**Background**
Butchers, greengrocers and small delicatessens pack food trays by hand behind the counter. They need a tabletop film wrapping machine that dispenses stretch film, cuts it and seals the wrap under the tray. The operator stands at the front, often with wet hands. The counter is wiped down daily, not hosed.

**Goals**
- Take PVC or PE film 450 mm wide on a 76 mm core, in rolls up to 140 mm across and 6 kg.
- Seal a tray of 250 x 125 mm in one press, or two of 190 x 125 mm side by side. Seal heat is adjustable.
- Ready to wrap within 10 minutes of switching on.
- Up to 200 trays a day.
- Change the roll without tools, with both hands free.
- Cut with no more than 25 N of hand force.

**Constraints**
- Counter space: 650 mm wide, 600 mm deep, 300 mm high when closed.
- At most 12 kg without film, so that one person can move it.
- 230 V, 50 Hz, earthed CEE 7/7 plug, at most 200 W. The fuse is changed without opening the case.
- Loads: film pulled with 20 N; a 3 kg tray set down on the work surface; a tray pressed with 50 N while sealing.
- Between cuts, a 12 mm fingertip must not reach a hot or sharp edge.
- No surface that food packs are sealed on may pass 150 °C, even if a control fails.
- EN 60335-1.
- 2,000 machines a year, at a factory cost of about 150 euros.
- The maker is a catering-equipment firm with sheet-metal cutting, punching and bending, welding, turning, milling, painting and an assembly and wiring shop. Its suppliers cover castings, extrusions, mouldings, glass, rubber, wire goods, plating, coating, electronics and catalogue parts.

---

## What the counter asks for

The film sets the width: a 450 mm roll needs guides, bearings and side walls within 650 mm. The loads are small: a 60 N roll, 20 N of film pull, 30 N on the work surface and 50 N on the sealing surface. Heat, fingers and cost are the harder part.

| Question | Chosen | Alternative | Why it loses |
|---|---|---|---|
| Place of the roll | Behind the sealing surface, under a lid that is the work table | Under the sealing surface | Film lies below a heater, and a roll change means lifting hot, wired parts |
| Roll support | Two rollers, roll laid on top | Spindle through the core | A loose part to fit at each change |
| Cutting | Heated bar | Serrated blade | Dulls, and stays sharp to fingers |
| | | Bare hot wire | 60 W at 230 V needs 882 Ω; half a metre of nichrome would be 0.03 mm thick, so it needs a transformer |
| Guard | Slotted cover that rocks down | Fixed slot | An edge high enough to cut is high enough to touch |
| Case sheet | Stainless 430 | Stainless 304 | Dearer, for a counter that is only wiped |

## Holding a roll down to its bare core

The cradle rollers are 56 mm across at 128 mm centres. The gap is 128 − 56 = 72 mm, so the 76 mm core cannot fall through. A 140 mm roll tops out at 201 mm, 18 mm under the lid. Coned rims start 466 mm apart and keep the film within about 8 mm of centre.

The film must be taut to stretch and cut. A thumb screw bows a spring leaf against the end bushes of both cradle rollers. One brake works from full roll to core.

The lid opens 101°, past upright, and stands on the rear wall, so both hands are free.

## A nip that threads easily

The film rises between two 18 mm rollers. The front one sits on the cutter cover; the rear one hangs in a swing frame that falls shut by its own weight. For threading, the frame tips back 40°, past centre, and stays there, with the nip 32 mm open.

The frame's moment is about 58 N·mm on a 43.5 mm lever, so the nip force is only 1.3 N. Film drawn back over a tray would tip the frame open for good. A spur on each arm therefore meets the closed lid's lip after 4.6°, when the nip is 3.6 mm open.

## A hot edge that hides

The bar's ridge lies 3 mm below the cover's top, under a 9 mm slot. A round 12 mm fingertip sinks 6 − √(6² − 4.5²) = 2.0 mm into it. Pressing taut film down rocks the cover 5°, and the ridge stands 2 mm proud.

Two springs return the cover, each with 14 N at rest and 18 N at the stop. The hand force rises from 2 x 14 x 34.5/75 = 13 N to 17 N at the front edge, or 22 N if pressed right over the slot.

The bar grows about 0.6 mm from its middle to each outer screw (200 mm x 23e-6 x 130 K). Only the middle screw is tight; the outer two have shoulders in 6.6 mm holes. Ceramic spacers hold the heat off the shelf.

## Sealing without sticking or spilling

The hot plate is 450 x 146 mm, with PTFE over a fine dimple pattern. A 135 W mica heater is clamped beneath by a flanged backing sheet. With 50 N at mid-span between supports 400 mm apart, the moment is 5,000 N·mm. Plate and backing share it (I ≈ 1,470 mm⁴), and the backing sees about 36 MPa.

Four studs pass through the deck in sleeves with silicone seals, which let the plate grow. A silicone collar lines the wiring opening, so spills run round it.

The plate's rim is open and hot, so a frame of glass-filled PBT stands round it, level with the face. It is glued to the deck, as screw holes would let water down to the wiring; three slots in front, 4 mm high, let spills out. At 130 °C the plate has grown 0.6 mm at each end (225 mm x 23e-6 x 110 K) and may sit 0.75 mm off centre, so the gap is 2 mm. With that offset and the bend's 3 mm radius, up to 5.75 mm is open at the top: a round 12 mm fingertip sinks 6 − √(6² − 2.88²) = 0.7 mm, and the rim's cut edge lies 9 mm down. The edges of the open corners start level with the face, so they are rounded before the PTFE goes on; the model draws them square.

A thermistor and relay board hold 55 to 95 °C. A separate thermostat opens at 130 °C, backed by a thermal fuse.

## Pieces at 2,000 a year

This volume is too low to pay for progressive dies, so the cost aim points to laser and press brake. Tooling is kept for mouldings, the cutter bar's extrusion and simple punching.

| Pieces | Material | Process | What it asks |
|---|---|---|---|
| Side panels, swing arms | Stainless 430, 1 mm | Laser | Flat, rounded corners |
| Pans, deck, lid, cover, supports, hatch | Stainless 430, 0.8 mm | Laser; brake except hatch | Corner reliefs; weld nuts for threads |
| Hinge brackets | Stainless 430, 1 mm | Laser, brake, spot weld | One shape for both sides |
| Top plate | Aluminium 5052, 1.5 mm | Turret punch, brake, PTFE | Low dimples, open corners with rounded edges |
| Backing sheet | Aluminium 5052, 1 mm | Laser, brake | One thickness |
| Cutter bar | Aluminium 6063 | Extrude, saw, drill, PTFE | Open section |
| Roller tubes, cradle sleeves | Aluminium 6063 | Saw stock tube; rollers anodised | Stock sizes |
| Axles; cross rod | Stainless 303; aluminium 6061 | Turn, thread | Stock diameters |
| Pivots | Brass hexagon | Turn, tap | 10 mm across flats |
| Roller bushes | Acetal | Injection mould | Even walls, draft |
| Plate frame | Glass-filled PBT | Injection mould | Even walls, draft, slots open below |
| Collar | Silicone | Mould | Lip that stretches off the tool |
| Brake leaf; cover springs | Stainless 301; 304 wire | Laser; coil | Flat blank; stock wire |
| Control overlay | Flame-retardant polycarbonate film | Stamp | Simple holes |
| Control board | FR4 | Etch, solder | Mains kept apart from 12 V |

Heaters, thermostats, switch, lamp, fuse holder, knob, cord, feet, trims and fasteners are bought.

## Building it from both ends

1. Set the two pans end to end, fit the feet and screw on the left panel. Lay in the cradle rollers and brake leaf, then close with the right panel.
2. On the bench, glue the plate frame to the deck, then build on the hot plate, cutter, controls and board and wire them.
3. Screw the deck on, connect the cord through the floor hatch and close it.
4. Drop in springs, cover and swing frame; then fit lid and trims.

## Check against the brief

The model that follows doesn't have the cover's catch, the plate frame's corner lips or the controls' seals, called for below; it must not be released without them.

| Target | Verdict |
|---|---|
| Film and roll | Met: closes over 155 mm, and 6 kg puts under 10 MPa in the cradle axles |
| Tray sizes, seal heat | Met: about 444 x 140 mm flat for 380 x 125 mm, set from 55 to 95 °C; seal quality to be tested |
| Ready in 10 min | Not shown: the plate's 135 W gives 81 kJ in 10 min, against 40 kJ of heating to 90 °C and about 39 kJ of losses; the cutter, about 150 J/K on 60 W, is then only near 130 °C. Both are to be timed, and insulated if late. 120 W would take about 12 min |
| 200 trays a day | To be tested: cover springs reach about 570 MPa |
| Roll change | Met for laying in the roll: lid and nip stay open by themselves. Leading the film under the front cradle roller, through an 8 mm gap, is to be tested |
| Cutting force, 25 N | Met for a push on the cover between front edge and slot, 17 to 22 N at the stop; with film alone, and with the catch's effort added, to be tested |
| 650 x 600 x 300 mm | Met: 583 mm over dome nuts and thumb screw, 520 deep, 250 high; the open lid reaches 34 mm further back |
| 12 kg | About 10.7 kg, estimated; to be weighed |
| 200 W, plug | Plug met; power not shown: 60 + 135 + 1 = 196 W, rated at 200 W. The heaters must be ordered at most 2% over; whether the heaters' tolerance stays within the last 4 W is to be measured |
| Fuse | Met: in the fascia |
| 20 N film pull | Rollers met: even 40 N, from film turned back on itself, puts 12 MPa in a tube and 23 MPa in an axle, against yields above 160 MPa; the nip opens to the spurs |
| 3 kg on lid | Met: 95 MPa if one 18 mm lip carries it all, against a yield of 205 MPa |
| 50 N on plate | Plate met: 36 MPa in the backing against about 190, 27 MPa in the oven-softened plate against at least 65; deck sag to be tested |
| Fingertip | At the hot plate's rim, met for a rigid round 12 mm tip, which sinks 0.7 mm beside the frame; the hot face stays open, and its rounded corner edges are a miss: the frame needs a lip over each. At the cutter, met for a rigid round 12 mm tip on the cover at rest, by 1 mm as drawn, with the tolerances of bends and pivots to be worked out; missed if the finger presses the cover down; soft or slimmer tips to be tested |
| 150 °C | Cut-out at 130 °C; overshoot to be tested |
| EN 60335-1 | To be tested; against wet hands, the switch, lamp, knob and fuse holder still need seals |
| 150 euros | Not costed; served by 430 sheet, no large dies, stock tube and catalogue parts; the plate frame's mould counts against it |

These weak spots stay open:
- A finger that presses the cover down meets the ridge. A catch must lock the cover between cuts, freed only when taut film or a hand presses a bar ahead of the cover's front edge; its effort and its room above the knob are to be worked out. The cover itself also gets hot and carries a warning label; its slot's edges are within reach, so it needs a heat-resistant facing unless it measures cool enough. The bar must be of heat-resistant plastic, so that no hand has to push on hot steel.
- The nip does not clamp the film. To cut, the brake must be set hard or the cover pushed by hand. The brake's hold must be worked out against the cover's springs; if short, the nip needs a clamp.
- The cutter should settle near 150 °C, but only about 132 °C on 207 V mains. Both are estimates to be measured; if film doesn't part at 132 °C, the bar must lose less heat.

design.py (build123d, millimetres) builds the pieces and their assembly, and ends with product, the parts list, where each made piece names the folder of its shop programs. Its other words: bodies: what moves as one, the first standing still; joins: how the copies of a body hold; joints: a tree, each at 0 in the pose drawn; holds_by: the pair that keeps a setting, or hand, or load; flexible: thin and springy; stops: copies that meet at the end of a range; couples: gears, screws, belts and cables; followers: pushed along until they touch; springs: their two ends; cables: drawn only; order: each copy with the way it comes from, and how far; show: about six seconds of the product at work; comes_out: pulls right out; bends: pressed aside as the other moves; carries: the load of its use; yearly: how many are made in a year; spec: the ratings, loads, sizes and flows of such a product. Part 1 of 2:

FILE: design.py
"""Tabletop film wrapper: enclosed roll, hot cutter under a rocking cover, hot plate. 230 V, 200 W."""
import math
from build123d import *

# Case; pairs are (y, z)
WIDTH, DEPTH, HEIGHT = 550, 520, 250
T, SIDE_T = 0.8, 1  # folded sheet; flat panels and arms
OUTSIDE = WIDTH / 2
INSIDE = OUTSIDE - SIDE_T
BOTTOM, FRONT, FRONT_TOP = 20, 6, 150.3  # the pans' underside, the front wall's face and top
BULKHEAD, REAR_TOP = 240, 194
SHOULDER = [(177.5, 170), (192, 236), (297, 236)]  # the edge that the trim covers
SHOULDER_R, PANEL_CORNER_R = 9, 11
FRONT_SCREWS, FLOOR_SCREWS = [(15, 126)], [(31, 28.5), (251, 28.5)]
BULKHEAD_SCREW, FASCIA_SCREW, REAR_SCREW = (267, 161), (217, 190), (509, 179)
DECK_SCREWS = [(32, 143.5), (153, 150)]
CLEAR_M3, CLEAR_M4, CLEAR_M6 = 3.4, 4.5, 6.6
WELD_NUT, PILOT_H = {4: (9, 3.5, 6), 5: (10, 4, 7), 6: (11, 5, 8)}, 0.6  # DIN 929: flats, height, hole
NUT_H, LUG_T, TOOTHED_T, SPRING_WASHER_T, BARREL_Z, STUD_FLANGE_H = 3.2, 0.75, 0.5, 0.8, 2.2, 1  # terminals and their locking
HATCH_Y, HATCH_OPENING, HATCH_LAP = 120, (380, 150), 16  # in the floor, under the wiring
FOOT_X, FOOT_Y = 235, (80, 440)
CORD = (200, 60)  # enters by the right panel

# Deck and fascia
NOSE_Z, DECK_SLOPE, DECK_L, FASCIA_SLOPE, SHELF_Z = 151, 3, 180, 60, 210
DECK = Location((0, 0, NOSE_Z), (DECK_SLOPE, 0, 0))
FASCIA = Location((DECK * Pos(0, DECK_L)).position, (FASCIA_SLOPE, 0, 0))
FASCIA_L = (SHELF_Z - FASCIA.position.Z) / math.sin(math.radians(FASCIA_SLOPE))
OVERLAY_L, OVERLAY_W, OVERLAY_T, CONTROLS_V = 536, 42, 0.25, 28
KNOB_X, FUSE_X, SWITCH_X, LAMP_X = -78, 5, 62, 124
POT_HOLE, POT_TAB, FUSE_HOLE, FUSE_FLAT, SWITCH_CUT, LAMP_CUT = 7.3, 7.8, 12.5, 5.3, (24, 12), (34, 11)

# Hot plate
PLATE_L, PLATE_W, PLATE_T, PLATE_RIM, PLATE_V, PLATE_H = 450, 146, 1.5, 9, 88, 17
PLATE = DECK * Pos(0, PLATE_V, PLATE_H)
DIMPLE_D, DIMPLE_H, DIMPLE_PITCH, DIMPLE_ROW, DIMPLE_COUNT, DIMPLE_ROWS = 5, 0.5, 10, 12, 43, 11
HEATER_L, HEATER_W, HEATER_T, BACKING_T, LEAD_X = 430, 120, 1.5, 1, 24
SUPPORT_X, STUD_Y, SUPPORT_W, SUPPORT_L = 200, 41, 25, 110
SUPPORT_H = PLATE_H - PLATE_T - HEATER_T - BACKING_T
SLEEVE_D, SLEEVE_L, SEAL_D, SEAL_T = 10, 18, 18, 5  # on each stud; the sleeve sets the seal's squeeze
STAT_Y, STAT_PITCH, STAT_T, WINDOW_D = 5, 24, 0.7, 70  # thermostat, and the deck's opening under it
FRAME_GAP, FRAME_T, FRAME_FOOT, FRAME_R, FRAME_DRAFT = 2, 2, 8, 8, 0.3  # round the plate, which grows and shifts in the gap
PLATE_EARTH_STUD = (10, -17)
STUDS = [(sx * SUPPORT_X, sy * STUD_Y) for sx in (-1, 1) for sy in (-1, 1)]
STAT_STUDS = [(0, STAT_Y + s * STAT_PITCH / 2) for s in (-1, 1)]
LEADS = [(-LEAD_X, STAT_Y), (LEAD_X, STAT_Y)]

# Cutter and its cover
CUTTER_L, RIDGE_Y, RIDGE_Z = 500, 210, 230
ROD_HEATER_D, ROD_HEATER_L, ROD_HEATER_Z, ROD_HEATER_PLAY, SET_SCREW_PAD = 6.5, 456, 220, 0.2, 6.5
SPACER_H, CUTTER_FOOT_T, SHOULDER_L = 7, 2, 10
CUTTER_FOOT_Y, CUTTER_FOOT_Z = 224, SHELF_Z + SPACER_H  # the middle of the foot's underside
CUTTER_SCREW_X, CUTTER_STAT_X, CUTTER_EARTH_X = (-200, 0, 200), -45, 35  # fixed in the middle, growing toward the ends
CUTTER_STAT_SCREW_X = [CUTTER_STAT_X + s * STAT_PITCH / 2 for s in (-1, 1)]
CUTTER_HOLES = [*zip(CUTTER_SCREW_X, (CLEAR_M6, CLEAR_M4, CLEAR_M6)), (CUTTER_EARTH_X, CLEAR_M4), *[(x, CLEAR_M3) for x in CUTTER_STAT_SCREW_X]]
GROMMET_X, GROMMET, STAT_GROMMET = (-238, 62, 238), (5, 3, 8), (20, 15, 23)  # roofed by the foot: hole, bore, flange
COVER_FRONT, COVER_REAR, COVER_TOP, SLOT, NOTCH_X, NOTCH_W, NOTCH_Y = 194, 246, 233, (207, 216), 253, 9, 230
COVER_PIVOT, COVER_TRAVEL = (269, 198), 5
HEEL_Y, TOE_Z = 212, 160  # where the cover's ends meet the shelf and the bulkhead
SPRING_X, SPRING_Y = 257, 234.5
SPRING_D, SPRING_WIRE, SPRING_COILS, SPRING_FREE = 8.5, 0.9, 10, 33  # the guard holds to 20 N of film tension
SPRING_L = COVER_TOP - T - SHELF_Z
LABEL = (204, 228)

# Film exit, lid and their pivots
BRACKET_X, PIVOT_HEX, PIVOT_SHOULDER, PIVOT_L, PIVOT_D, PIVOT_HOLE = 267, 10, 5.5, 9, 6.9, 7.2
BRACKET_FLOAT, PIVOT_TAP = 0.5, 10.5  # cover and swing frame, each way on their pivots; depth of the M4
LONG_PIVOT_L = INSIDE - BRACKET_X + BRACKET_FLOAT + PIVOT_SHOULDER
EXIT_D, EXIT_WALL, EXIT_L, EXIT_FLANGE, EXIT_AXLE_D, ROD_D = 18, 1, 498, 3, 6, 10
TENSION_ROLLER, NIP_SLOPE = (280, 227), 10
DRAWING_ROLLER = (TENSION_ROLLER[0] + EXIT_D * math.cos(math.radians(NIP_SLOPE)),
                  TENSION_ROLLER[1] + EXIT_D * math.sin(math.radians(NIP_SLOPE)))
ARM_PIVOT, ROD = (321, 190), (312, 240)
ARM_TRAVEL, ARM_FOLLOW = 40, 3.5  # back past centre for threading; forward after the cover's roller
SPUR_L, SPUR_W, SPUR_GAP = 20, 8, 2  # on each swing arm; the gap is to the shut lid's lip
LID_FRONT, LID_TOP, LID_LIP, LID_PIVOT, LID_TRAVEL = 338, 220, 18, (509, 207), 101
LID_FLOAT, LID_ROOM = 0.5, 1.5  # each way on its pivots; between its flanges and the panels
HINGE_L, HINGE_W, HINGE_H, HINGE_END = 90, 14, 20, 9
HINGE_X = INSIDE - PIVOT_L + PIVOT_SHOULDER + LID_FLOAT + SIDE_T
END_PLAY, RIB_H = 0.6, 0.2
TAP_DEPTH, DRILL_DEPTH = 9, 12  # M3 in the ends of the rod and exit axles
EXIT_CLIP = (5, 11, 0.7)  # DIN 6799: groove, outside, thickness
EXIT_GROOVE = EXIT_L / 2 + EXIT_FLANGE + END_PLAY

# Cradle and its brake
CRADLE_Y, CRADLE_Z, CRADLE_SPAN, AXLE_STUD = 416, 57, 128, 9
CRADLE = [(CRADLE_Y + s * CRADLE_SPAN / 2, CRADLE_Z) for s in (-1, 1)]
CRADLE_D, CRADLE_WALL, CRADLE_L, CRADLE_AXLE_D, GUIDE_H, BOSS_D, BOSS_H = 56, 1, 466, 10, 5, 40, 16
BARB_HOLE, BARB_Z, BARB_H, BARB_W, BARB_L = 5, 11, 0.6, 3, 3.6
CRADLE_BORE, BARB_TOP = CRADLE_D - 2 * CRADLE_WALL, BARB_L / 2 - BARB_Z
LEAF_X, LEAF_W, LEAF_BEND, LEAF_ROOM, TENSION_L = CRADLE_L / 2 + BOSS_H, 40, 0.3, 6.2, 30
TENSION_X = LEAF_X + T - LEAF_BEND + TENSION_L  # the tension screw's collar
ROLL_D, ROLL_L, CORE_D = 130, 450, 76  # the lid shuts over 155; the bare core still rides on the rollers
ROLL = (CRADLE_Y, CRADLE_Z + math.sqrt((ROLL_D + CRADLE_D) ** 2 - CRADLE_SPAN ** 2) / 2)

# Wiring; it all hangs under the deck, and is made up on the bench
UNDER_DECK = DECK * Pos(0, PLATE_V, -T)
BOARD_L, BOARD_W, BOARD_T, BOARD_HOLES, STANDOFF_H = 116, 70, 1.6, (106, 60), 12
BOARD = UNDER_DECK * Location((-115, -5, -STANDOFF_H), (0, 180, 0))
TERMINAL_X, TERMINAL_Y, TERMINAL_PITCH = {"sensor": -40, "pot": -22, "plate": 6, "lamp": 23, "supply": 40}, 28, 7.5
MODULE, MODULE_SIZE = (1.5, -17.5), (34, 20, 15)  # the board's 12 V supply
STRIP, STRIP_PITCH = UNDER_DECK * Location((105, 20, -STANDOFF_H), (0, 180, 90)), 11.5
EARTH = UNDER_DECK * Location((160, -20), (0, 180, 0))

UP, DOWN = (Align.CENTER, Align.CENTER, Align.MIN), (Align.CENTER, Align.CENTER, Align.MAX)
SIDES = (-1, 1)


def yz(place, v=0):
    """The (y, z) of the point that lies v up a sloping face."""
    return tuple((place * Pos(0, v)).position)[1:]


def out(x, points, sides=SIDES):
    """Places at -x and +x whose z points outward."""
    return [Location((s * x, *p), (0, s * 90, 0)) for s in sides for p in points]


def swung(point, pivot, angle):
    return tuple(Vector(pivot) + (Vector(point) - Vector(pivot)).rotate(Axis.Z, angle))[:2]


def flipped(places):
    return [place * Rot(180, 0, 0) for place in places]


def along_x(point):
    return Location((0, *point), (0, 90, 0))


def folded(plane, half, corners, t=T, radii=None):
    """Sheet folded through the corners of one face, its metal to their right. Inside radius t, unless radii are given."""
    points = [Vector(c) for c in corners]
    normals = [(b - a).normalized().cross(Vector(0, 0, 1)) for a, b in zip(points, points[1:])]
    turns = list(zip(normals[:1] + normals, normals + normals[-1:]))
    backs = [p + (m + n) * t / (1 + m.dot(n)) for p, (m, n) in zip(points, turns)]
    with BuildPart() as sheet:
        with BuildSketch(plane) as section:
            Polygon(*points, *backs[::-1], align=None)
            for p, back, (m, n), r in zip(points[1:-1], backs[1:], turns[1:], radii or [t] * len(points)):
                outer, inner = (p, back) if m.cross(n).Z < 0 else (back, p)
                fillet(section.vertices().sort_by_distance(inner)[0], r)
                fillet(section.vertices().sort_by_distance(outer)[0], r + t)
        extrude(amount=half, both=True)
    return sheet.part


def channel(face, start, end, half, height, t=T):
    """The stretch from start to end along a face's y, with a flange turned in at x = -half and +half."""
    middle = Plane(face * Location((0, (start + end) / 2), (90, 0, 0)))
    return folded(middle, (end - start) / 2, [(-half, -height), (-half, 0), (half, 0), (half, -height)], t)


def nut_holes(piece):
    for d, carriers in NUT_SEATS.items():
        for place in carriers.get(piece, []):
            with Locations(place):
                Cylinder(WELD_NUT[d][2] / 2, T, align=DOWN, mode=Mode.SUBTRACT)


def cross_holes(points, d):
    with Locations([along_x(p) for p in points]):
        Cylinder(d / 2, 2 * WIDTH, mode=Mode.SUBTRACT)


def turned(profile):
    """Revolves corners (r, z), or (r, z, fillet)."""
    with BuildPart() as part:
        with BuildSketch(Plane.XZ) as section:
            Polygon(*[corner[:2] for corner in profile], align=None)
            for r, z, radius in (corner for corner in profile if len(corner) == 3):
                fillet(section.vertices().sort_by_distance((r, z))[0], radius)
        revolve(axis=Axis.Z)
    return part.part


def make_tube(d, bore, length, align=UP):
    with BuildPart() as tube:
        Cylinder(d / 2, length, align=align)
        Cylinder(bore / 2, length, align=align, mode=Mode.SUBTRACT)
    return tube.part


UNDERSIDE = Location((0, 0, BOTTOM), (0, 180, 0))
BOARD_SCREWS = [BOARD * place for place in GridLocations(*BOARD_HOLES, 2, 2)]
STRIP_SCREWS = [STRIP * Pos(s * STRIP_PITCH / 2) for s in SIDES]
HATCH = Pos(0, HATCH_Y) * UNDERSIDE
HATCH_SCREWS = GridLocations(HATCH_OPENING[0] / 2, HATCH_OPENING[1] + HATCH_LAP, 3, 2).locations
FEET = [Pos(s * FOOT_X, y, BOTTOM) for y in FOOT_Y for s in SIDES]
NUT_SEATS = {  # weld nuts, by thread and by the piece that carries them
    4: {"Front pan-1": flipped(out(INSIDE - T, [*FRONT_SCREWS, FLOOR_SCREWS[0]]) + [HATCH * p * Pos(0, 0, -T) for p in HATCH_SCREWS]),
        "Rear pan-1": flipped(out(INSIDE - T, [REAR_SCREW, FLOOR_SCREWS[1]])),
        "Deck-1": flipped(out(INSIDE - T, [FASCIA_SCREW]) + [Pos(x, CUTTER_FOOT_Y, SHELF_Z - T) for x in CUTTER_SCREW_X]),
        "Left panel-1": flipped(out(INSIDE, DECK_SCREWS, [-1])),
        "Right panel-1": flipped(out(INSIDE, DECK_SCREWS, [1]))},
    5: {"Front pan-1": [Pos(0, 0, T) * foot for foot in FEET[:2]], "Rear pan-1": [Pos(0, 0, T) * foot for foot in FEET[2:]]},
    6: {"Right panel-1": flipped(out(INSIDE, [(CRADLE_Y, CRADLE_Z)], [1]))},
}


def make_side_panel(right=False):
    top, deck = LID_TOP - T, DECK * Pos(0, 0, -T - 1)  # clear of the bend of the deck's flange
    with BuildPart() as panel:
        with BuildSketch(Plane.YZ):
            with BuildLine():
                FilletPolyline((FRONT, BOTTOM), (DEPTH, BOTTOM), (DEPTH, top), (319, top), (309, SHOULDER[2][1]), SHOULDER[1],
                               SHOULDER[0], yz(deck, 175), yz(deck, FRONT), close=True,
                               radius=[1, 1, PANEL_CORNER_R, 2, 4, SHOULDER_R, 0, 0, 1])
            make_face()
            with Locations(*FRONT_SCREWS, *FLOOR_SCREWS, BULKHEAD_SCREW, FASCIA_SCREW, REAR_SCREW, COVER_PIVOT, ARM_PIVOT, LID_PIVOT):
                Circle(CLEAR_M4 / 2, mode=Mode.SUBTRACT)
            with Locations(DECK_SCREWS):
                Circle(WELD_NUT[4][2] / 2, mode=Mode.SUBTRACT)
            with Locations(CRADLE):
                Circle(CLEAR_M6 / 2, mode=Mode.SUBTRACT)
            if right:
                with Locations((CRADLE_Y, CRADLE_Z)):
                    Circle(WELD_NUT[6][2] / 2, mode=Mode.SUBTRACT)
                with BuildSketch(mode=Mode.SUBTRACT), Locations(CORD):  # flats keep the cord bush from turning
                    Circle(6)
                    Rectangle(10.8, 12, mode=Mode.INTERSECT)
        extrude(amount=SIDE_T)
    return panel.part


def make_front_pan():
    """Front wall, floor and bulkhead of the electrical bay; deck and shelf bear on its top edges."""
    wall = Location((0, FRONT, 0), (90, 0, 0))
    with BuildPart() as pan:
        add(folded(Plane.YZ, INSIDE - 2 * T, [(BULKHEAD, SHELF_Z - T), (BULKHEAD, BOTTOM), (FRONT, BOTTOM), (FRONT, FRONT_TOP)]))
        add(channel(wall, BOTTOM + 3, FRONT_TOP - 12, INSIDE, 16))
        add(channel(UNDERSIDE, FRONT + 17, BULKHEAD - 8, INSIDE, 16))
        add(channel(Location((0, BULKHEAD - T, 0), (90, 0, 0)), 145, 172, INSIDE, 36))
        nut_holes("Front pan-1")
        cross_holes([BULKHEAD_SCREW], CLEAR_M4)
        with BuildSketch(Plane(HATCH)):
            RectangleRounded(*HATCH_OPENING, 8)
        extrude(amount=-T, mode=Mode.SUBTRACT)
    return pan.part


def make_hatch():
    with BuildPart() as hatch:
        with BuildSketch():
            RectangleRounded(*[size + 2 * HATCH_LAP for size in HATCH_OPENING], 8)
            with Locations(HATCH_SCREWS):
                Circle(CLEAR_M4 / 2, mode=Mode.SUBTRACT)
        extrude(amount=T)
    return hatch.part


def make_rear_pan():
    """Floor and rear wall of the roll's room; the open lid rests on its top flange."""
    wall, front = Location((0, DEPTH, 0), (90, 180, 0)), BULKHEAD + 0.5
    with BuildPart() as pan:
        add(folded(Plane.YZ, INSIDE - 2 * T, [(DEPTH - 12, REAR_TOP), (DEPTH, REAR_TOP), (DEPTH, BOTTOM), (front, BOTTOM), (front, BOTTOM + 10)]))
        add(channel(wall, BOTTOM + 3, REAR_TOP - 4, INSIDE, 19))
        add(channel(UNDERSIDE, front + 3, DEPTH - 21, INSIDE, 16))
        nut_holes("Rear pan-1")
    return pan.part


def control_cutouts(more=0):
    """In a sketch on the fascia."""
    for x, d in ((KNOB_X, POT_HOLE), (FUSE_X, FUSE_HOLE)):
        with Locations((x, CONTROLS_V)):
            Circle((d + more) / 2)
    for x, (l, w) in ((SWITCH_X, SWITCH_CUT), (LAMP_X, LAMP_CUT)):
        with Locations((x, CONTROLS_V)):
            Rectangle(l + more, w + more)


def make_deck():
    """Nose, sloping deck, fascia, and the shelf that carries the cutter."""
    rear = BULKHEAD + 2 * T + 0.5
    with BuildPart() as deck:
        add(folded(Plane.YZ, INSIDE - 2 * T, [(FRONT - 1, NOSE_Z - 12), yz(DECK, -0.7), yz(FASCIA), yz(FASCIA, FASCIA_L),
                                              (rear, SHELF_Z), (rear, SHELF_Z - 12)]))
        add(channel(DECK, 4, DECK_L - 8, OUTSIDE + T, 16))
        add(channel(FASCIA, 3, FASCIA_L - 4, INSIDE, 25))
        cross_holes(DECK_SCREWS, CLEAR_M4)
        nut_holes("Deck-1")
        with BuildSketch(Plane.XY.offset(SHELF_Z)):
            for xs, (hole, *_) in ((GROMMET_X, GROMMET), ([CUTTER_STAT_X], STAT_GROMMET)):
                with Locations([(x, CUTTER_FOOT_Y) for x in xs]):
                    Circle(hole / 2)
        extrude(amount=-T, mode=Mode.SUBTRACT)
        with BuildSketch(Plane(FASCIA)):
            control_cutouts()
            with Locations((KNOB_X + POT_TAB, CONTROLS_V)):
                Circle(1.5)  # keeps the potentiometer from turning
            with Locations((FUSE_X - FUSE_FLAT, CONTROLS_V)):  # and a flat the fuse holder
                Rectangle(2, FUSE_HOLE, align=(Align.MAX, Align.CENTER), mode=Mode.SUBTRACT)
        extrude(amount=-T, mode=Mode.SUBTRACT)
        with BuildSketch(Plane(UNDER_DECK)):
            with Locations(STUDS):
                Circle(SLEEVE_D / 2 + 0.75)  # room for the hot plate to grow
            with Locations((0, STAT_Y)):
                Circle(WINDOW_D / 2)
        extrude(amount=T, mode=Mode.SUBTRACT)
    return deck.part


def make_collar():
    """Its groove grips the edge of the deck's opening; its wall reaches the backing sheet, so spills run round it."""
    r = WINDOW_D / 2
    return turned([(r - 2.5, -T - 1.8), (r + 2.5, -T - 1.8), (r + 2.5, -T), (r + 0.2, -T), (r + 0.2, 0), (r + 4, 0), (r + 3.9, 1.8),
                   (r, 1.8, 1), (r - 0.8, SUPPORT_H), (r - 2, SUPPORT_H)])


def make_overlay():
    with BuildPart() as overlay:
        with BuildSketch():
            with Locations((0, CONTROLS_V + 2)):
                RectangleRounded(OVERLAY_L, OVERLAY_W, 1)
        extrude(amount=OVERLAY_T)
        with BuildSketch():
            control_cutouts(more=1.2)
        extrude(amount=OVERLAY_T, mode=Mode.SUBTRACT)
    return overlay.part


def make_lid():
    """Open, it stands on the rear wall by its rear fold."""
    with BuildPart() as lid:
        add(folded(Plane.YZ, HINGE_X, [(LID_FRONT, LID_TOP - LID_LIP), (LID_FRONT, LID_TOP), (DEPTH, LID_TOP), (DEPTH, LID_TOP - LID_LIP)]))
        add(channel(Pos(0, 0, LID_TOP), LID_FRONT + 3, DEPTH - 24, OUTSIDE + LID_ROOM + T, 10))  # rests on the panels
        fillet(lid.edges().filter_by(lambda edge: edge.length < 1.1 * T).filter_by_position(Axis.Z, 0, LID_TOP - 5), 6)
    return lid.part


def make_hinge_bracket():
    """Carries the open lid's moment from the pivot into its side flange. Both ends are alike, so it suits either side."""
    with BuildPart() as bracket:
        add(folded(Plane.XZ, HINGE_L / 2, [(-HINGE_W, 0), (0, 0), (0, -HINGE_H)], SIDE_T))
        fillet(bracket.edges().filter_by(Axis.X).group_by(Axis.Z)[0], 5)
        cross_holes([(s * (HINGE_L / 2 - HINGE_END), LID_PIVOT[1] - LID_TOP + T) for s in SIDES], PIVOT_HOLE)
    return bracket.part

def make_cover():
    """Slotted guard; no gap round it passes a finger. Its ends carry the tension roller; their toes stop on the bulkhead, their heels on the shelf."""
    half, end_top = BRACKET_X + T, COVER_TOP - 2 * T
    start, end = COVER_FRONT + 6, COVER_REAR - 3
    with BuildPart() as cover:
        add(folded(Plane.YZ, half - 2 * T, [(COVER_FRONT + 4.5, 213), (COVER_FRONT, 217.5), (COVER_FRONT, COVER_TOP),
                                            (COVER_REAR, COVER_TOP), (COVER_REAR, SHELF_Z + 6)], radii=[T, 4, T]))
        add(channel(Pos(0, 0, COVER_TOP), start, end, half, 6))
        with BuildSketch(*[Plane.YZ.offset(s * (BRACKET_X + T / 2)) for s in SIDES]):
            Polygon((start, end_top), (start, 220), swung((HEEL_Y, SHELF_Z), COVER_PIVOT, -COVER_TRAVEL), (247, 218), (247, TOE_Z + 12),
                    (BULKHEAD, TOE_Z + 5), (BULKHEAD, TOE_Z), (250, TOE_Z), (278, 192), (286, 221), (286, end_top - 0.4),
                    (end, end_top - 0.4), (end, end_top), align=None)
        extrude(amount=T / 2, both=True)
        with BuildSketch(Plane.XY.offset(COVER_TOP)):
            with Locations((0, sum(SLOT) / 2)):
                Rectangle(2 * NOTCH_X, SLOT[1] - SLOT[0])
            with Locations([(s * (NOTCH_X + NOTCH_W / 2), (SLOT[0] + NOTCH_Y) / 2) for s in SIDES]):
                Rectangle(NOTCH_W, NOTCH_Y - SLOT[0])  # ends short of the bend
        extrude(amount=-3, mode=Mode.SUBTRACT)
        cross_holes([COVER_PIVOT], PIVOT_HOLE)
        cross_holes([TENSION_ROLLER], CLEAR_M3)
    return cover.part

def make_swing_arm():
    """Carries the drawing roller and the cross rod; their weight closes the nip. Its spur meets the shut lid when film is drawn back over a tray.
    With the lid up it tips back past centre and stays open, its tail on a stop."""
    stop, r = Vector(swung(BULKHEAD_SCREW, ARM_PIVOT, ARM_TRAVEL)) - Vector(ARM_PIVOT), PIVOT_HEX / 2 + 0.1
    with BuildPart() as arm:
        with BuildSketch(Plane.YZ):
            with BuildLine():
                FilletPolyline((316, 180), (330, 183), (318, 246), (296, HEIGHT + 0.5), (303, 241), (290, 234), (293, 222), (302, 218),
                               close=True, radius=[5, 6, 5, 1, 2, 4, 4, 6])
            make_face()
            with Locations(Location(ARM_PIVOT, math.degrees(math.atan2(stop.Y, stop.X)))):
                Polygon((0, -7), (45, r), (66, r), (66, r + 7), (45, r + 10), (0, 9), align=None)
            with Locations((LID_FRONT - SPUR_GAP, LID_TOP - T)):
                SlotOverall(SPUR_L, SPUR_W, align=Align.MAX)
            for point, d in ((ARM_PIVOT, PIVOT_HOLE), (DRAWING_ROLLER, CLEAR_M3), (ROD, CLEAR_M3)):
                with Locations(point):
                    Circle(d / 2, mode=Mode.SUBTRACT)
        extrude(amount=SIDE_T / 2, both=True)
    return arm.part


def make_pivot(length=PIVOT_L):
    """Shouldered M4 nut, held by a 10 mm spanner; a bracket turns on its thin end, between head and panel. Two of them are the swing arms' stops."""
    with BuildPart() as pivot:
        add(make_nut(4, PIVOT_HEX, PIVOT_SHOULDER))
        Cylinder(PIVOT_D / 2, length, align=UP)
        chamfer(pivot.edges().sort_by(Axis.Z)[-1], 0.4)
        with Locations((0, 0, length)):
            CounterBoreHole(1.65, 2, PIVOT_TAP)
    return pivot.part


def make_long_pivot():
    """Reaches through the cover's end or a swing arm, which its head keeps from slipping off."""
    return make_pivot(LONG_PIVOT_L)


def make_tapped_bar(d, clip=None):
    with BuildPart() as bar:
        Cylinder(d / 2, 2 * BRACKET_X)
        chamfer(bar.edges().filter_by(GeomType.CIRCLE), 0.3)
        for end in (Rot(0, 0, 0), Rot(180, 0, 0)):
            with Locations(end * Pos(0, 0, BRACKET_X)):
                add(turned([(0, 0), (1.5, 0), (1.5, -TAP_DEPTH), (1.25, -TAP_DEPTH), (1.25, -DRILL_DEPTH), (0, -DRILL_DEPTH - 0.75)]), mode=Mode.SUBTRACT)
            if clip:
                with Locations(end * Pos(0, 0, EXIT_GROOVE)):
                    add(make_tube(d, clip[0], clip[2] + 0.05), mode=Mode.SUBTRACT)
    return bar.part


def make_exit_axle():
    return make_tapped_bar(EXIT_AXLE_D, EXIT_CLIP)


def make_cross_rod():
    return make_tapped_bar(ROD_D)


def make_cradle_axle():
    with BuildPart() as axle:
        Cylinder(3, 2 * (INSIDE + AXLE_STUD))  # M6
        chamfer(axle.edges().filter_by(GeomType.CIRCLE), 0.6)
        Cylinder(CRADLE_AXLE_D / 2, 2 * INSIDE)
    return axle.part


def make_thrust_sleeve():
    """Takes the brake's push at the left panel."""
    return make_tube(14, 11, INSIDE - LEAF_X)


def make_leaf_sleeve():
    """Keeps the brake leaf near the rollers, and leaves its ends room to tilt."""
    return make_tube(14, 11, INSIDE - LEAF_X - T - LEAF_ROOM)


def make_exit_tube():
    return make_tube(EXIT_D, EXIT_D - 2 * EXIT_WALL, EXIT_L, Align.CENTER)


def make_cradle_tube():
    with BuildPart() as tube:
        add(make_tube(CRADLE_D, CRADLE_BORE, CRADLE_L, Align.CENTER))
        with Locations([(0, 0, s * (CRADLE_L / 2 - BARB_Z)) for s in SIDES]):
            Cylinder(BARB_HOLE / 2, 2 * CRADLE_D, rotation=(90, 0, 0), mode=Mode.SUBTRACT)
    return tube.part


def make_exit_bush():
    """Crush ribs take up the scatter of the tube's bore."""
    bore, plug, flange = EXIT_AXLE_D / 2 + 0.12, EXIT_D / 2 - EXIT_WALL, EXIT_D / 2 - 0.2
    with BuildPart() as bush:
        add(turned([(bore, EXIT_FLANGE), (bore + 0.1, -6), (4.5, -6), (4.7, 1.4, 0.5), (6.4, 1.4, 0.5), (6.6, -6), (plug - 0.4, -6),
                    (plug - 0.05, -5), (plug, 0), (flange, 0), (flange - 0.1, EXIT_FLANGE)]))
        with PolarLocations(plug + RIB_H - 0.55, 6):
            Cone(0.4, 0.55, 4.5, align=DOWN)
    return bush.part


def make_barb_windows():
    """The mould reaches the barbs' backs through the rim."""
    with BuildPart() as windows:
        with BuildSketch(Plane.XY.offset(BARB_TOP)), GridLocations(0, CRADLE_BORE + 2, 1, 2):
            Rectangle(BARB_W, 2.2)
        extrude(amount=GUIDE_H + 2 - BARB_TOP, taper=-3)
    return windows.part


def make_cradle_bush():
    """Two barbs snap into the tube and carry the brake's torque. The coned rim guides the roll; the brake leaf rubs on the boss."""
    bore, plug, rim, boss = CRADLE_AXLE_D / 2 + 0.15, CRADLE_BORE / 2, CRADLE_D / 2 + GUIDE_H, BOSS_D / 2
    with BuildPart() as bush:
        add(turned([(bore, BOSS_H), (bore + 0.2, 0), (7, 0), (7.2, BOSS_H - 2, 0.8), (boss - 2.2, BOSS_H - 2, 0.8), (boss - 2, 0),
                    (plug - 2, 0, 0.8), (plug - 1.8, -15), (plug - 0.6, -15), (plug - 0.13, -14), (plug, 0), (CRADLE_D / 2, 0), (rim, GUIDE_H),
                    (rim - 0.1, GUIDE_H + 2), (rim - 1, GUIDE_H + 2), (plug, 2, 2), (boss, 2, 1), (boss - 0.2, BOSS_H)]))
        with BuildSketch(Plane.YZ):
            Polygon((plug - 0.3, BARB_TOP), (plug - 0.3, BARB_TOP - BARB_L), (plug + BARB_H, BARB_TOP), align=None)
            mirror(about=Plane.YZ)
        extrude(amount=BARB_W / 2, both=True)
        add(make_barb_windows(), mode=Mode.SUBTRACT)
        with BuildSketch(Plane.XZ), GridLocations(10, 0, 2, 1):  # slits make a spring arm of the wall under each barb
            Trapezoid(2.5, 15, 88, align=(Align.CENTER, Align.MAX))
        extrude(amount=rim, both=True, mode=Mode.SUBTRACT)
    return bush.part


def make_brake_leaf():
    with BuildPart() as leaf:
        with BuildSketch():
            SlotCenterToCenter(CRADLE_SPAN, LEAF_W)
            with Locations((-CRADLE_SPAN / 2, 0)):
                Circle(CRADLE_AXLE_D / 2 + 0.2, mode=Mode.SUBTRACT)
            with Locations((CRADLE_SPAN / 2, 0)):
                SlotCenterToCenter(2, CRADLE_AXLE_D + 0.4, mode=Mode.SUBTRACT)
        extrude(amount=T)
    return leaf.part


def dimple_rows():
    """(x of the first dimple, y, count) for each staggered row."""
    counts = [(j, DIMPLE_COUNT - j % 2) for j in range(-(DIMPLE_ROWS // 2), DIMPLE_ROWS // 2 + 1)]
    return [(-(n - 1) * DIMPLE_PITCH / 2, j * DIMPLE_ROW, n) for j, n in counts]


def make_top_plate(embossed=True):
    with BuildPart() as plate:
        add(channel(Rot(0, 0, 0), 4 - PLATE_W / 2, PLATE_W / 2 - 4, PLATE_L / 2, PLATE_RIM, PLATE_T))
        add(channel(Rot(0, 0, 90), 4 - PLATE_L / 2, PLATE_L / 2 - 4, PLATE_W / 2, PLATE_RIM, PLATE_T))
        with Locations(PLATE_EARTH_STUD):
            Hole(2)  # an M4 clinch stud, flush under the PTFE
        for z, mode in ((0, Mode.ADD), (-PLATE_T, Mode.SUBTRACT)) if embossed else ():
            with Locations([(x + i * DIMPLE_PITCH, y, z) for x, y, n in dimple_rows() for i in range(n)]):
                Cone(DIMPLE_D / 2 + DIMPLE_H, DIMPLE_D / 2, DIMPLE_H, align=UP, mode=mode)
    return plate.part


def make_backing():
    """Clamps the mica heater against the top plate, and stiffens the plate, which the PTFE oven leaves soft."""
    with BuildPart() as backing:
        add(channel(Rot(0, 0, 90), -HEATER_L / 2, HEATER_L / 2, HEATER_W / 2 + 3, 12, BACKING_T))
        for points, d in ((STUDS, 6), (STAT_STUDS, CLEAR_M3 + 0.6), (LEADS, 10), ([PLATE_EARTH_STUD], 12)):
            with Locations(points):
                Hole(d / 2)
    return backing.part


def make_support():
    with BuildPart() as support:
        add(channel(Rot(0, 180, 0), -SUPPORT_L / 2, SUPPORT_L / 2, SUPPORT_W / 2, SUPPORT_H))
        with GridLocations(0, 2 * STUD_Y, 1, 2):
            Hole(SLEEVE_D / 2 + 0.25)
    return support.part


def make_plate_frame():
    """Moulded guard, level with the hot plate's face, that keeps fingers off its rim. Spills leave by the slots in front."""
    with BuildPart() as frame:
        with BuildSketch():
            RectangleRounded(*[size + 2 * (FRAME_GAP + FRAME_FOOT) for size in (PLATE_L, PLATE_W)], FRAME_R + FRAME_FOOT)
        extrude(amount=FRAME_T)
        for sections, mode in (([(0, FRAME_T + FRAME_DRAFT), (PLATE_H - 0.5, FRAME_T), (PLATE_H, FRAME_T - 0.5)], Mode.ADD),
                               ([(0, FRAME_DRAFT), (PLATE_H, 0)], Mode.SUBTRACT)):
            for z, more in sections:
                with BuildSketch(Plane.XY.offset(z)):
                    RectangleRounded(*[size + 2 * (FRAME_GAP + more) for size in (PLATE_L, PLATE_W)], FRAME_R + more)
            loft(ruled=True, mode=mode)
        with Locations([(x, -PLATE_W / 2, 0) for x in (-150, 0, 150)]):
            Box(20, 30, 4, align=UP, mode=Mode.SUBTRACT)
    return frame.part


def make_cutter_bar():
    """Extruded: a sleeve for the rod heater, slit below for its leads, a ridge bevelled on both sides, and a foot that roofs the wiring."""
    ridge = RIDGE_Z - ROD_HEATER_Z
    with BuildPart() as bar:
        with BuildSketch(Plane.YZ):
            with Locations((RIDGE_Y + 1, CUTTER_FOOT_Z)):
                Rectangle(CUTTER_FOOT_Y + 9 - RIDGE_Y - 1, CUTTER_FOOT_T, align=Align.MIN)
            with Locations((RIDGE_Y, ROD_HEATER_Z)):
                Circle(5)
                Polygon((-1, 0), (1, 0), (1, ridge - 2), (0.2, ridge), (-0.2, ridge), (-1, ridge - 2), align=None)
                Rectangle(SET_SCREW_PAD, 6, align=(Align.MAX, Align.CENTER))
                Circle(ROD_HEATER_D / 2 + ROD_HEATER_PLAY, mode=Mode.SUBTRACT)
                Rectangle(4, 6, align=(Align.CENTER, Align.MAX), mode=Mode.SUBTRACT)
        extrude(amount=CUTTER_L / 2, both=True)
        for x, d in CUTTER_HOLES:
            with Locations((x, CUTTER_FOOT_Y, CUTTER_FOOT_Z)):
                Hole(d / 2)
        with Locations(Location((0, RIDGE_Y, ROD_HEATER_Z), (90, 0, 0))):
            Cylinder(1.5, SET_SCREW_PAD, align=UP, mode=Mode.SUBTRACT)  # M3
    return bar.part


def make_spring():
    return make_tube(SPRING_D, SPRING_D - 2 * SPRING_WIRE, SPRING_L)  # the room that the coil takes


def make_board():
    with BuildPart() as board:
        Box(BOARD_L, BOARD_W, BOARD_T, align=UP)
        with GridLocations(*BOARD_HOLES, 2, 2):
            Hole(1.6)
    return board.part


# Bought parts

def make_screw(d, length):
    head, h = {3: (5.6, 2.4), 4: (8, 3.1), 5: (9.5, 3.7)}[d]  # ISO 7045
    with BuildPart() as screw:
        Cylinder(head / 2, h, align=UP)
        fillet(screw.edges().sort_by(Axis.Z)[-1], h / 2)
        Cylinder(d / 2, length, align=DOWN)
        with Locations((0, 0, h)), PolarLocations(0, 2, angular_range=180):
            Box(d, d / 5, h, mode=Mode.SUBTRACT)
    return screw.part


def make_socket_screw(profile, key):
    with BuildPart() as screw:
        add(turned(profile))
        with BuildSketch(screw.faces().sort_by(Axis.Z)[-1]):
            RegularPolygon(key / 2, 6, major_radius=False)
        extrude(amount=-0.8 * key, mode=Mode.SUBTRACT)
    return screw.part


def make_shoulder_screw():
    return make_socket_screw([(0, -8), (1.6, -8), (2, -7.6), (2, -2), (1.5, -2), (1.5, 0), (2.5, 0), (2.5, SHOULDER_L), (4.5, SHOULDER_L),
                              (4.5, SHOULDER_L + 4), (0, SHOULDER_L + 4)], 2.5)


def make_set_screw():
    return make_socket_screw([(0, -4), (1.15, -4), (1.5, -3.65), (1.5, 0), (0, 0)], 1.5)  # ISO 4026 M3 x 4


def make_nut(d, flats, h, dome=0):
    with BuildPart() as nut:
        with BuildSketch():
            RegularPolygon(flats / 2, 6, major_radius=False)
        extrude(amount=h)
        if dome:
            Cylinder(flats / 2 - 0.25, dome, align=UP)
            fillet(nut.edges().sort_by(Axis.Z)[-1], flats / 2 - 0.5)
        Cylinder(d / 2, 0.6 * dome or h, align=UP, mode=Mode.SUBTRACT)
    return nut.part


def make_weld_nut(d):
    flats, h, hole = WELD_NUT[d]
    with BuildPart() as nut:
        add(make_nut(d, flats, h))
        add(make_tube(hole - 0.1, d, PILOT_H, DOWN))
    return nut.part


def make_lock_nut():
    with BuildPart() as nut:  # ISO 7040 M5
        add(make_nut(5, 8, 4.7))
        add(make_tube(7.5, 5, 6.2))
    return nut.part


def make_clip(groove, d, t):
    with BuildPart() as clip:
        add(make_tube(d, groove, t))
        Box(d, 0.83 * groove, t, align=(Align.MIN, Align.CENTER, Align.MIN), mode=Mode.SUBTRACT)
    return clip.part


def make_weld_stud(d, length):
    r = d / 2  # ISO 13918 PT
    return turned([(0, 0), (r + 0.75, 0), (r + 0.75, 0.75), (r + 0.5, STUD_FLANGE_H), (r, STUD_FLANGE_H),
                   (r, length - 0.3), (r - 0.3, length), (0, length)])


def make_standoff():
    with BuildPart() as standoff:
        add(make_weld_stud(6, STANDOFF_H))
        with Locations((0, 0, STANDOFF_H)):
            Hole(1.5, 9)
    return standoff.part


def make_foot():
    return turned([(2.65, 0), (12.5, 0), (10.6, 1 - BOTTOM), (9.6, -BOTTOM), (5.5, -BOTTOM), (5.5, -5.6), (2.65, -5.6)])


def make_grommet(*diameters):
    hole, bore, flange = (d / 2 for d in diameters)
    return turned([(bore, 1.8), (flange, 1.8), (flange, 0), (hole, 0), (hole, -T), (flange, -T), (flange, -T - 1.8), (bore, -T - 1.8)])


def make_cord_bush():
    with BuildPart() as bush:
        add(turned([(3.4, 6.4), (7.5, 6.4), (7.5, 0), (5.9, 0), (5.9, -SIDE_T), (6.5, -SIDE_T), (5.1, -9.6), (3.4, -9.6)]))
        Box(20, 10.6, 20, mode=Mode.INTERSECT)
    return bush.part


def make_plug():
    with BuildPart() as plug:  # CEE 7/7
        add(turned([(0, 0), (18.4, 0), (18.4, 17.5), (19.75, 17.5), (19.75, 21.5), (9, 38), (6.4, 38), (4.5, 62), (0, 62)]))
        with GridLocations(19, 0, 2, 1):
            Cylinder(2.4, 19, align=DOWN)
    return plug.part


def make_trim():
    with BuildPart() as trim:
        with BuildLine(Plane.YZ) as edge:
            FilletPolyline(*SHOULDER, radius=SHOULDER_R)
        with BuildSketch(Plane((0, *SHOULDER[2]), x_dir=(1, 0, 0), z_dir=(0, -1, 0))):
            with Locations((0, -1.75)):
                RectangleRounded(4, 6.5, 1)
            Rectangle(SIDE_T - 0.2, 6, align=(Align.CENTER, Align.MAX), mode=Mode.SUBTRACT)
        sweep(path=edge.wire())
    return trim.part


def make_label():
    with BuildPart() as label:
        with BuildSketch():
            RegularPolygon(13, 3, rotation=90)
            fillet(vertices(), 1.5)
        extrude(amount=0.15)
    return label.part


def make_tension_screw():
    with BuildPart() as screw:
        add(turned([(0, -TENSION_L), (2.4, -TENSION_L), (3, 0.6 - TENSION_L), (3, 0), (6, 0), (6, 10), (11.4, 10), (12, 10.6),
                    (12, 14.4), (11.4, 15), (0, 15)]))
        with Locations((0, 0, 10)), PolarLocations(12, 69):
            Box(0.6, 0.6, 5, rotation=(0, 0, 45), align=UP, mode=Mode.SUBTRACT)
    return screw.part


def make_mica_heater():
    with BuildPart() as heater:
        Box(HEATER_L, HEATER_W, HEATER_T, align=DOWN)
        with Locations(STUDS + STAT_STUDS):
            Hole(3.75)
        with Locations(PLATE_EARTH_STUD):
            Hole(6.5)
        with Locations(LEADS):
            Cylinder(4, 10, align=DOWN)  # ceramic lead bushes
    return heater.part


def make_thermostat():
    with BuildPart() as stat:
        with BuildSketch():
            SlotCenterToCenter(STAT_PITCH, 8, rotation=90)
            with GridLocations(0, STAT_PITCH, 1, 2):
                Circle(CLEAR_M3 / 2, mode=Mode.SUBTRACT)
        extrude(amount=STAT_T)
        Cylinder(8.5, 2, align=UP)
        Cylinder(7.5, 11, align=UP)
        with GridLocations(12, 0, 2, 1):
            Box(0.8, 6.3, 20, align=UP)
    return stat.part


def make_snap_in(cut, rim, depth, tabs):
    """Body of a rectangular panel part, with a wedge at each end and push-on tabs."""
    end, panel = cut[0] / 2, T + OVERLAY_T
    with BuildPart() as body:
        Box(cut[0] + 3, cut[1] + 3, rim, align=UP)
        fillet(body.edges().filter_by(Axis.Z), 1)
        chamfer(body.faces().sort_by(Axis.Z)[-1].edges(), 0.6)
        Box(cut[0] - 0.3, cut[1] - 0.3, depth, align=DOWN)
        with BuildSketch(Plane.XZ):
            Polygon((-end - 0.5, -panel), (0.2 - end, -8), (end - 0.2, -8), (end + 0.5, -panel), align=None)
        extrude(amount=3, both=True)
        with Locations([(x, 0, -depth) for x in tabs]):
            Box(0.8, 4.8, 7.5, align=DOWN)
    return body.part


def make_switch():
    with BuildPart() as switch:
        add(make_snap_in(SWITCH_CUT, 2, 12.5, (-7, 0, 7)))
        Box(17, 10, 8, mode=Mode.SUBTRACT)
        with Locations(Location((0, 0, 0.5), (90, 0, 0))):
            Cylinder(0.65, 11.4, mode=Mode.SUBTRACT)
    return switch.part


def make_rocker():
    with BuildPart() as rocker:
        with BuildSketch(Plane.XZ):
            Polygon((-7.5, -2), (7.5, -2), (7.5, 3.6), (0, 2.3), (-7.5, 3.6), align=None)
        extrude(amount=4.8, both=True)
        Cylinder(0.6, 11.2, rotation=(90, 0, 0))
    return rocker.part


def make_lamp():
    with BuildPart() as lamp:
        add(make_snap_in(LAMP_CUT, 2, 16, (-7, 7)))
        Box(LAMP_CUT[0] - 4, LAMP_CUT[1] - 2, 3.5, align=UP)
        fillet(lamp.faces().sort_by(Axis.Z)[-1].edges(), 1)
    return lamp.part


def make_fuse_holder():
    with BuildPart() as holder:
        add(turned([(0, 8), (6, 8), (7, 7), (7, 3), (9, 3), (9.5, 2.5), (9.5, 0), (6, 0), (6, -10), (4, -10), (4, -24), (0, -24)]))
        with Locations((0, 0, 8)):
            Box(10, 1.2, 3, mode=Mode.SUBTRACT)
        with Locations((0.2 - FUSE_FLAT, 0)):
            Box(2, 12, 10, align=(Align.MAX, Align.CENTER, Align.MAX), mode=Mode.SUBTRACT)
        with Locations((0, 0, -24)):
            Box(0.8, 4.8, 6, align=DOWN)
        with Locations((4.9, 0, -10)):
            Box(0.8, 4.8, 9, align=DOWN)
    return holder.part


def make_pot():
    with BuildPart() as pot:
        add(turned([(0, -8.5), (8.25, -8.5), (8.25, 0), (3.5, 0), (3.5, 7), (3.06, 7), (3.06, -1.5), (0, -1.5)]))
        with Locations([(x, -11.5, -3.5) for x in (-5, 0, 5)]):
            Box(2.2, 12, 0.5)
        with Locations((POT_TAB, 0, 0)):
            Box(0.8, 2.4, 2 * T)
    return pot.part

def make_knob():
    with BuildPart() as knob:
        add(turned([(8, 0), (12, 0), (12, 2), (8.5, 6), (7.5, 15), (6.5, 16), (5, 16), (4.5, 15.5), (0, 15.5), (0, 13), (3, 13), (3, 5.5), (6.2, 5.5)]))
        with Locations((0, 0, 6)), PolarLocations(10.2, 8):
            Cylinder(2.8, 10, align=UP, mode=Mode.SUBTRACT)
    return knob.part


def make_strip():
    with BuildPart() as strip:
        Box(31.5, 7, 3, align=UP)
        with GridLocations(STRIP_PITCH, 0, 3, 1):
            Box(10.5, 21, 8.2, align=UP)
            with GridLocations(0, 10.8, 1, 2):
                Cylinder(3.85, 17.5, align=UP)
            with Locations(Location((0, 0, 4.3), (90, 0, 0))):
                Cylinder(2.05, 21, mode=Mode.SUBTRACT)
        with Locations((0, 0, 3)), GridLocations(STRIP_PITCH, 0, 2, 1):
            Cylinder(3, 15, align=UP, mode=Mode.SUBTRACT)
            Hole(1.8)
    return strip.part


def make_ring_terminal(d):
    with BuildPart() as ring:
        add(make_tube(2 * d, d + 0.3, LUG_T))
        with Locations((d - 1, 0)):
            Box(6, 2.8, LUG_T, align=(Align.MIN, Align.CENTER, Align.MIN))
        with Locations(Location((7, 0, BARREL_Z), (0, 90, 0))):
            Cylinder(2.15, 10, align=UP)
    return ring.part


# Places
KNOB, FUSE, SWITCH, LAMP = (FASCIA * Pos(x, CONTROLS_V, OVERLAY_T) for x in (KNOB_X, FUSE_X, SWITCH_X, LAMP_X))
BEHIND = Pos(0, 0, -T - OVERLAY_T)
POT = KNOB * BEHIND
UNDER_PLATE = PLATE * Pos(0, 0, -PLATE_T)
UNDER_BACKING = UNDER_PLATE * Pos(0, 0, -HEATER_T - BACKING_T)
STAT = UNDER_BACKING * Pos(0, STAT_Y) * Rot(180, 0, 0)
SENSOR, STAT_EAR = flipped([UNDER_BACKING * Pos(*stud, -STAT_T) for stud in STAT_STUDS])
PLATE_BOND = UNDER_PLATE * Location(PLATE_EARTH_STUD, (0, 180, 0))  # on bare metal, clear of heater and backing
PLUG = Location((335, 400, 19.75), (90, 0, 0))
PAN_SCREWS = [*FRONT_SCREWS, *FLOOR_SCREWS, REAR_SCREW]
PIVOTS = out(INSIDE - PIVOT_L, [LID_PIVOT]) + out(INSIDE - T - PIVOT_L, [BULKHEAD_SCREW])
EXIT = [TENSION_ROLLER, DRAWING_ROLLER]
HINGES = [Location((s * HINGE_X, LID_PIVOT[0] + HINGE_END - HINGE_L / 2, LID_TOP - T), (0, 0, 90 - 90 * s)) for s in SIDES]

ON_SHELF, UNDER_FOOT, ON_FOOT = (Pos(0, CUTTER_FOOT_Y, z) for z in (SHELF_Z, CUTTER_FOOT_Z, CUTTER_FOOT_Z + CUTTER_FOOT_T))
CUTTER_STAT = UNDER_FOOT * Location((CUTTER_STAT_X, 0), (180, 0, 90))
ROD_HEATER = (RIDGE_Y + ROD_HEATER_PLAY, ROD_HEATER_Z)  # as its set screw presses it
STAT_SEATS = [SENSOR * Pos(0, 0, LUG_T), STAT_EAR, *[ON_FOOT * Pos(x) for x in CUTTER_STAT_SCREW_X]]
EARTH_SEAT = EARTH * Pos(0, 0, STUD_FLANGE_H)
CORD_EARTH = EARTH_SEAT * Location((0, 0, NUT_H), (0, 0, 90))
BOND_EARTH = CORD_EARTH * Location((0, 0, LUG_T + TOOTHED_T + NUT_H), (0, 0, -90))
PLATE_EARTH = PLATE_BOND * Pos(0, 0, TOOTHED_T + NUT_H)
CUTTER_EARTH = UNDER_FOOT * Location((CUTTER_EARTH_X, 0), (180, 0, 0))
LOCKED = [*[lug * Pos(0, 0, LUG_T) for lug in (CORD_EARTH, BOND_EARTH, PLATE_EARTH)], PLATE_BOND, ON_FOOT * Pos(CUTTER_EARTH_X)]  # toothed washer and nut


def under(face, points, gap=0):
    return flipped([face * Pos(*p, -gap) for p in points])


def seats(d):
    return [(piece, place) for piece, places in NUT_SEATS[d].items() for place in places]


if __name__ == "__main__":
    m3, m4_short, m4, m4_long, m5 = (make_screw(*size) for size in ((3, 8), (4, 6), (4, 8), (4, 14), (5, 12)))
    m3_nut, m4_nut, dome_nut = make_nut(3, 5.5, 2.4), make_nut(4, 7, NUT_H), make_nut(6, 10, 4.8, 12)
    pivot, exit_bush, cradle_bush, toothed = make_pivot(), make_exit_bush(), make_cradle_bush(), make_tube(8, 4.3, TOOTHED_T)
    assembly = Compound(children=[
        make_front_pan(),  # Front pan-1
        make_rear_pan(),  # Rear pan-1
        Pos(-OUTSIDE) * make_side_panel(),  # Left panel-1
        Pos(INSIDE) * make_side_panel(right=True),  # Right panel-1
        make_deck(),  # Deck-1
        HATCH * make_hatch(),  # Hatch-1
        FASCIA * make_overlay(),  # Overlay-1
        DECK * Pos(0, PLATE_V) * make_plate_frame(),  # Plate frame-1
        make_lid(),  # Lid-1
        *[place * make_hinge_bracket() for place in HINGES],  # Hinge bracket
        make_cover(),  # Cutter cover-1
        Pos(*LABEL, COVER_TOP) * make_label(),  # Warning label-1
        *[Pos(s * (INSIDE + SIDE_T / 2)) * make_trim() for s in SIDES],  # Edge trim
        *[place * make_foot() for place in FEET],  # Foot
        *[place * Pos(0, 0, 5.6) * m5 for place in flipped(FEET)],  # Foot screw, thread lock
        *[place * m4_short for place in out(OUTSIDE, PAN_SCREWS)],  # Case screw
        *[place * m4_short for place in out(OUTSIDE + T, DECK_SCREWS) + out(OUTSIDE, [FASCIA_SCREW])],  # Deck screw
        *[HATCH * place * Pos(0, 0, T) * m4_short for place in HATCH_SCREWS],  # Hatch screw
        *[place * make_weld_nut(4) for _, place in seats(4)],  # Weld nut M4
        *[place * make_weld_nut(5) for _, place in seats(5)],  # Weld nut M5
        *[place * make_weld_nut(6) for _, place in seats(6)],  # Weld nut M6
        *[place * pivot for place in PIVOTS],  # Pivot
        *[place * make_long_pivot() for p in (COVER_PIVOT, ARM_PIVOT) for place in out(INSIDE - LONG_PIVOT_L, [p])],  # Long pivot
        *[place * m4 for p in (COVER_PIVOT, ARM_PIVOT, LID_PIVOT, BULKHEAD_SCREW) for place in out(OUTSIDE, [p])],  # Pivot screw, thread lock
        *[Pos(s * (BRACKET_X + SIDE_T / 2)) * make_swing_arm() for s in SIDES],  # Swing arm
        along_x(ROD) * make_cross_rod(),  # Cross rod-1
        *[along_x(p) * make_exit_axle() for p in EXIT],  # Exit axle
        *[along_x(p) * make_exit_tube() for p in EXIT],  # Exit roller
        *[place * exit_bush for p in EXIT for place in out(EXIT_L / 2, [p])],  # Exit bush
        *[place * make_clip(*EXIT_CLIP) for p in EXIT for place in out(EXIT_GROOVE, [p])],  # Exit clip
        *[place * m3 for place in out(BRACKET_X + T, EXIT[:1]) + out(BRACKET_X + SIDE_T, [DRAWING_ROLLER, ROD])],  # Axle screw, thread lock
        *[along_x(p) * make_cradle_axle() for p in CRADLE],  # Cradle axle
        *[along_x(p) * make_cradle_tube() for p in CRADLE],  # Cradle roller
        *[place * cradle_bush for p in CRADLE for place in out(CRADLE_L / 2, [p])],  # Cradle bush
        *[place * make_thrust_sleeve() for place in out(LEAF_X, CRADLE, [-1])],  # Thrust sleeve
        *[place * make_leaf_sleeve() for place in flipped(out(INSIDE, CRADLE, [1]))],  # Leaf sleeve
        *[place * make_tube(12, 6.4, 1.6) for place in out(OUTSIDE, CRADLE)],  # Axle washer
        *[place * dome_nut for place in out(OUTSIDE + 1.6, CRADLE)],  # Dome nut
        Plane.YZ.offset(LEAF_X) * Pos(CRADLE_Y, CRADLE_Z) * make_brake_leaf(),  # Brake leaf-1
        Location((TENSION_X, CRADLE_Y, CRADLE_Z), (0, 90, 0)) * make_tension_screw(),  # Tension screw-1
        along_x(ROLL) * make_tube(ROLL_D, CORE_D, ROLL_L, Align.CENTER),  # Film roll-1
        PLATE * make_top_plate(),  # Top plate-1
        *[place * make_weld_stud(5, 30) for place in under(UNDER_PLATE, STUDS)],  # Plate stud
        *[place * make_weld_stud(3, 8) for place in under(UNDER_PLATE, STAT_STUDS)],  # Thermostat stud
        UNDER_PLATE * make_mica_heater(),  # Plate heater-1
        UNDER_PLATE * Pos(0, 0, -HEATER_T) * make_backing(),  # Backing sheet-1
        STAT * make_thermostat(),  # Thermostat-1
        SENSOR * make_ring_terminal(3),  # Plate sensor-1
        PLATE_BOND * Pos(0, 0, -PLATE_T) * Cylinder(2, 12, align=UP),  # Plate earth stud-1
        *[place * make_tube(6.2, 3.1, SPRING_WASHER_T) for place in STAT_SEATS],  # Spring washer
        *[place * Pos(0, 0, SPRING_WASHER_T) * m3_nut for place in STAT_SEATS],  # Thermostat nut
        *[DECK * Pos(s * SUPPORT_X, PLATE_V) * make_support() for s in SIDES],  # Support
        UNDER_DECK * Pos(0, STAT_Y, T) * make_collar(),  # Collar-1
        *[place * make_tube(SLEEVE_D, 5.3, SLEEVE_L) for place in under(UNDER_BACKING, STUDS)],  # Plate sleeve
        *[place * make_tube(SEAL_D, SLEEVE_D, SEAL_T) for place in under(UNDER_DECK, STUDS)],  # Plate seal
        *[place * make_tube(20, 5.3, 1.2) for place in under(UNDER_BACKING, STUDS, SLEEVE_L)],  # Plate washer
        *[place * make_lock_nut() for place in under(UNDER_BACKING, STUDS, SLEEVE_L + 1.2)],  # Plate lock nut
        make_cutter_bar(),  # Cutter bar-1
        along_x(ROD_HEATER) * Cylinder(ROD_HEATER_D / 2, ROD_HEATER_L),  # Cutter heater-1
        Location((0, *ROD_HEATER), (90, 0, 0)) * Pos(0, 0, ROD_HEATER_D / 2 + 4) * make_set_screw(),  # Heater set screw-1
        CUTTER_STAT * make_thermostat(),  # Cutter thermostat-1
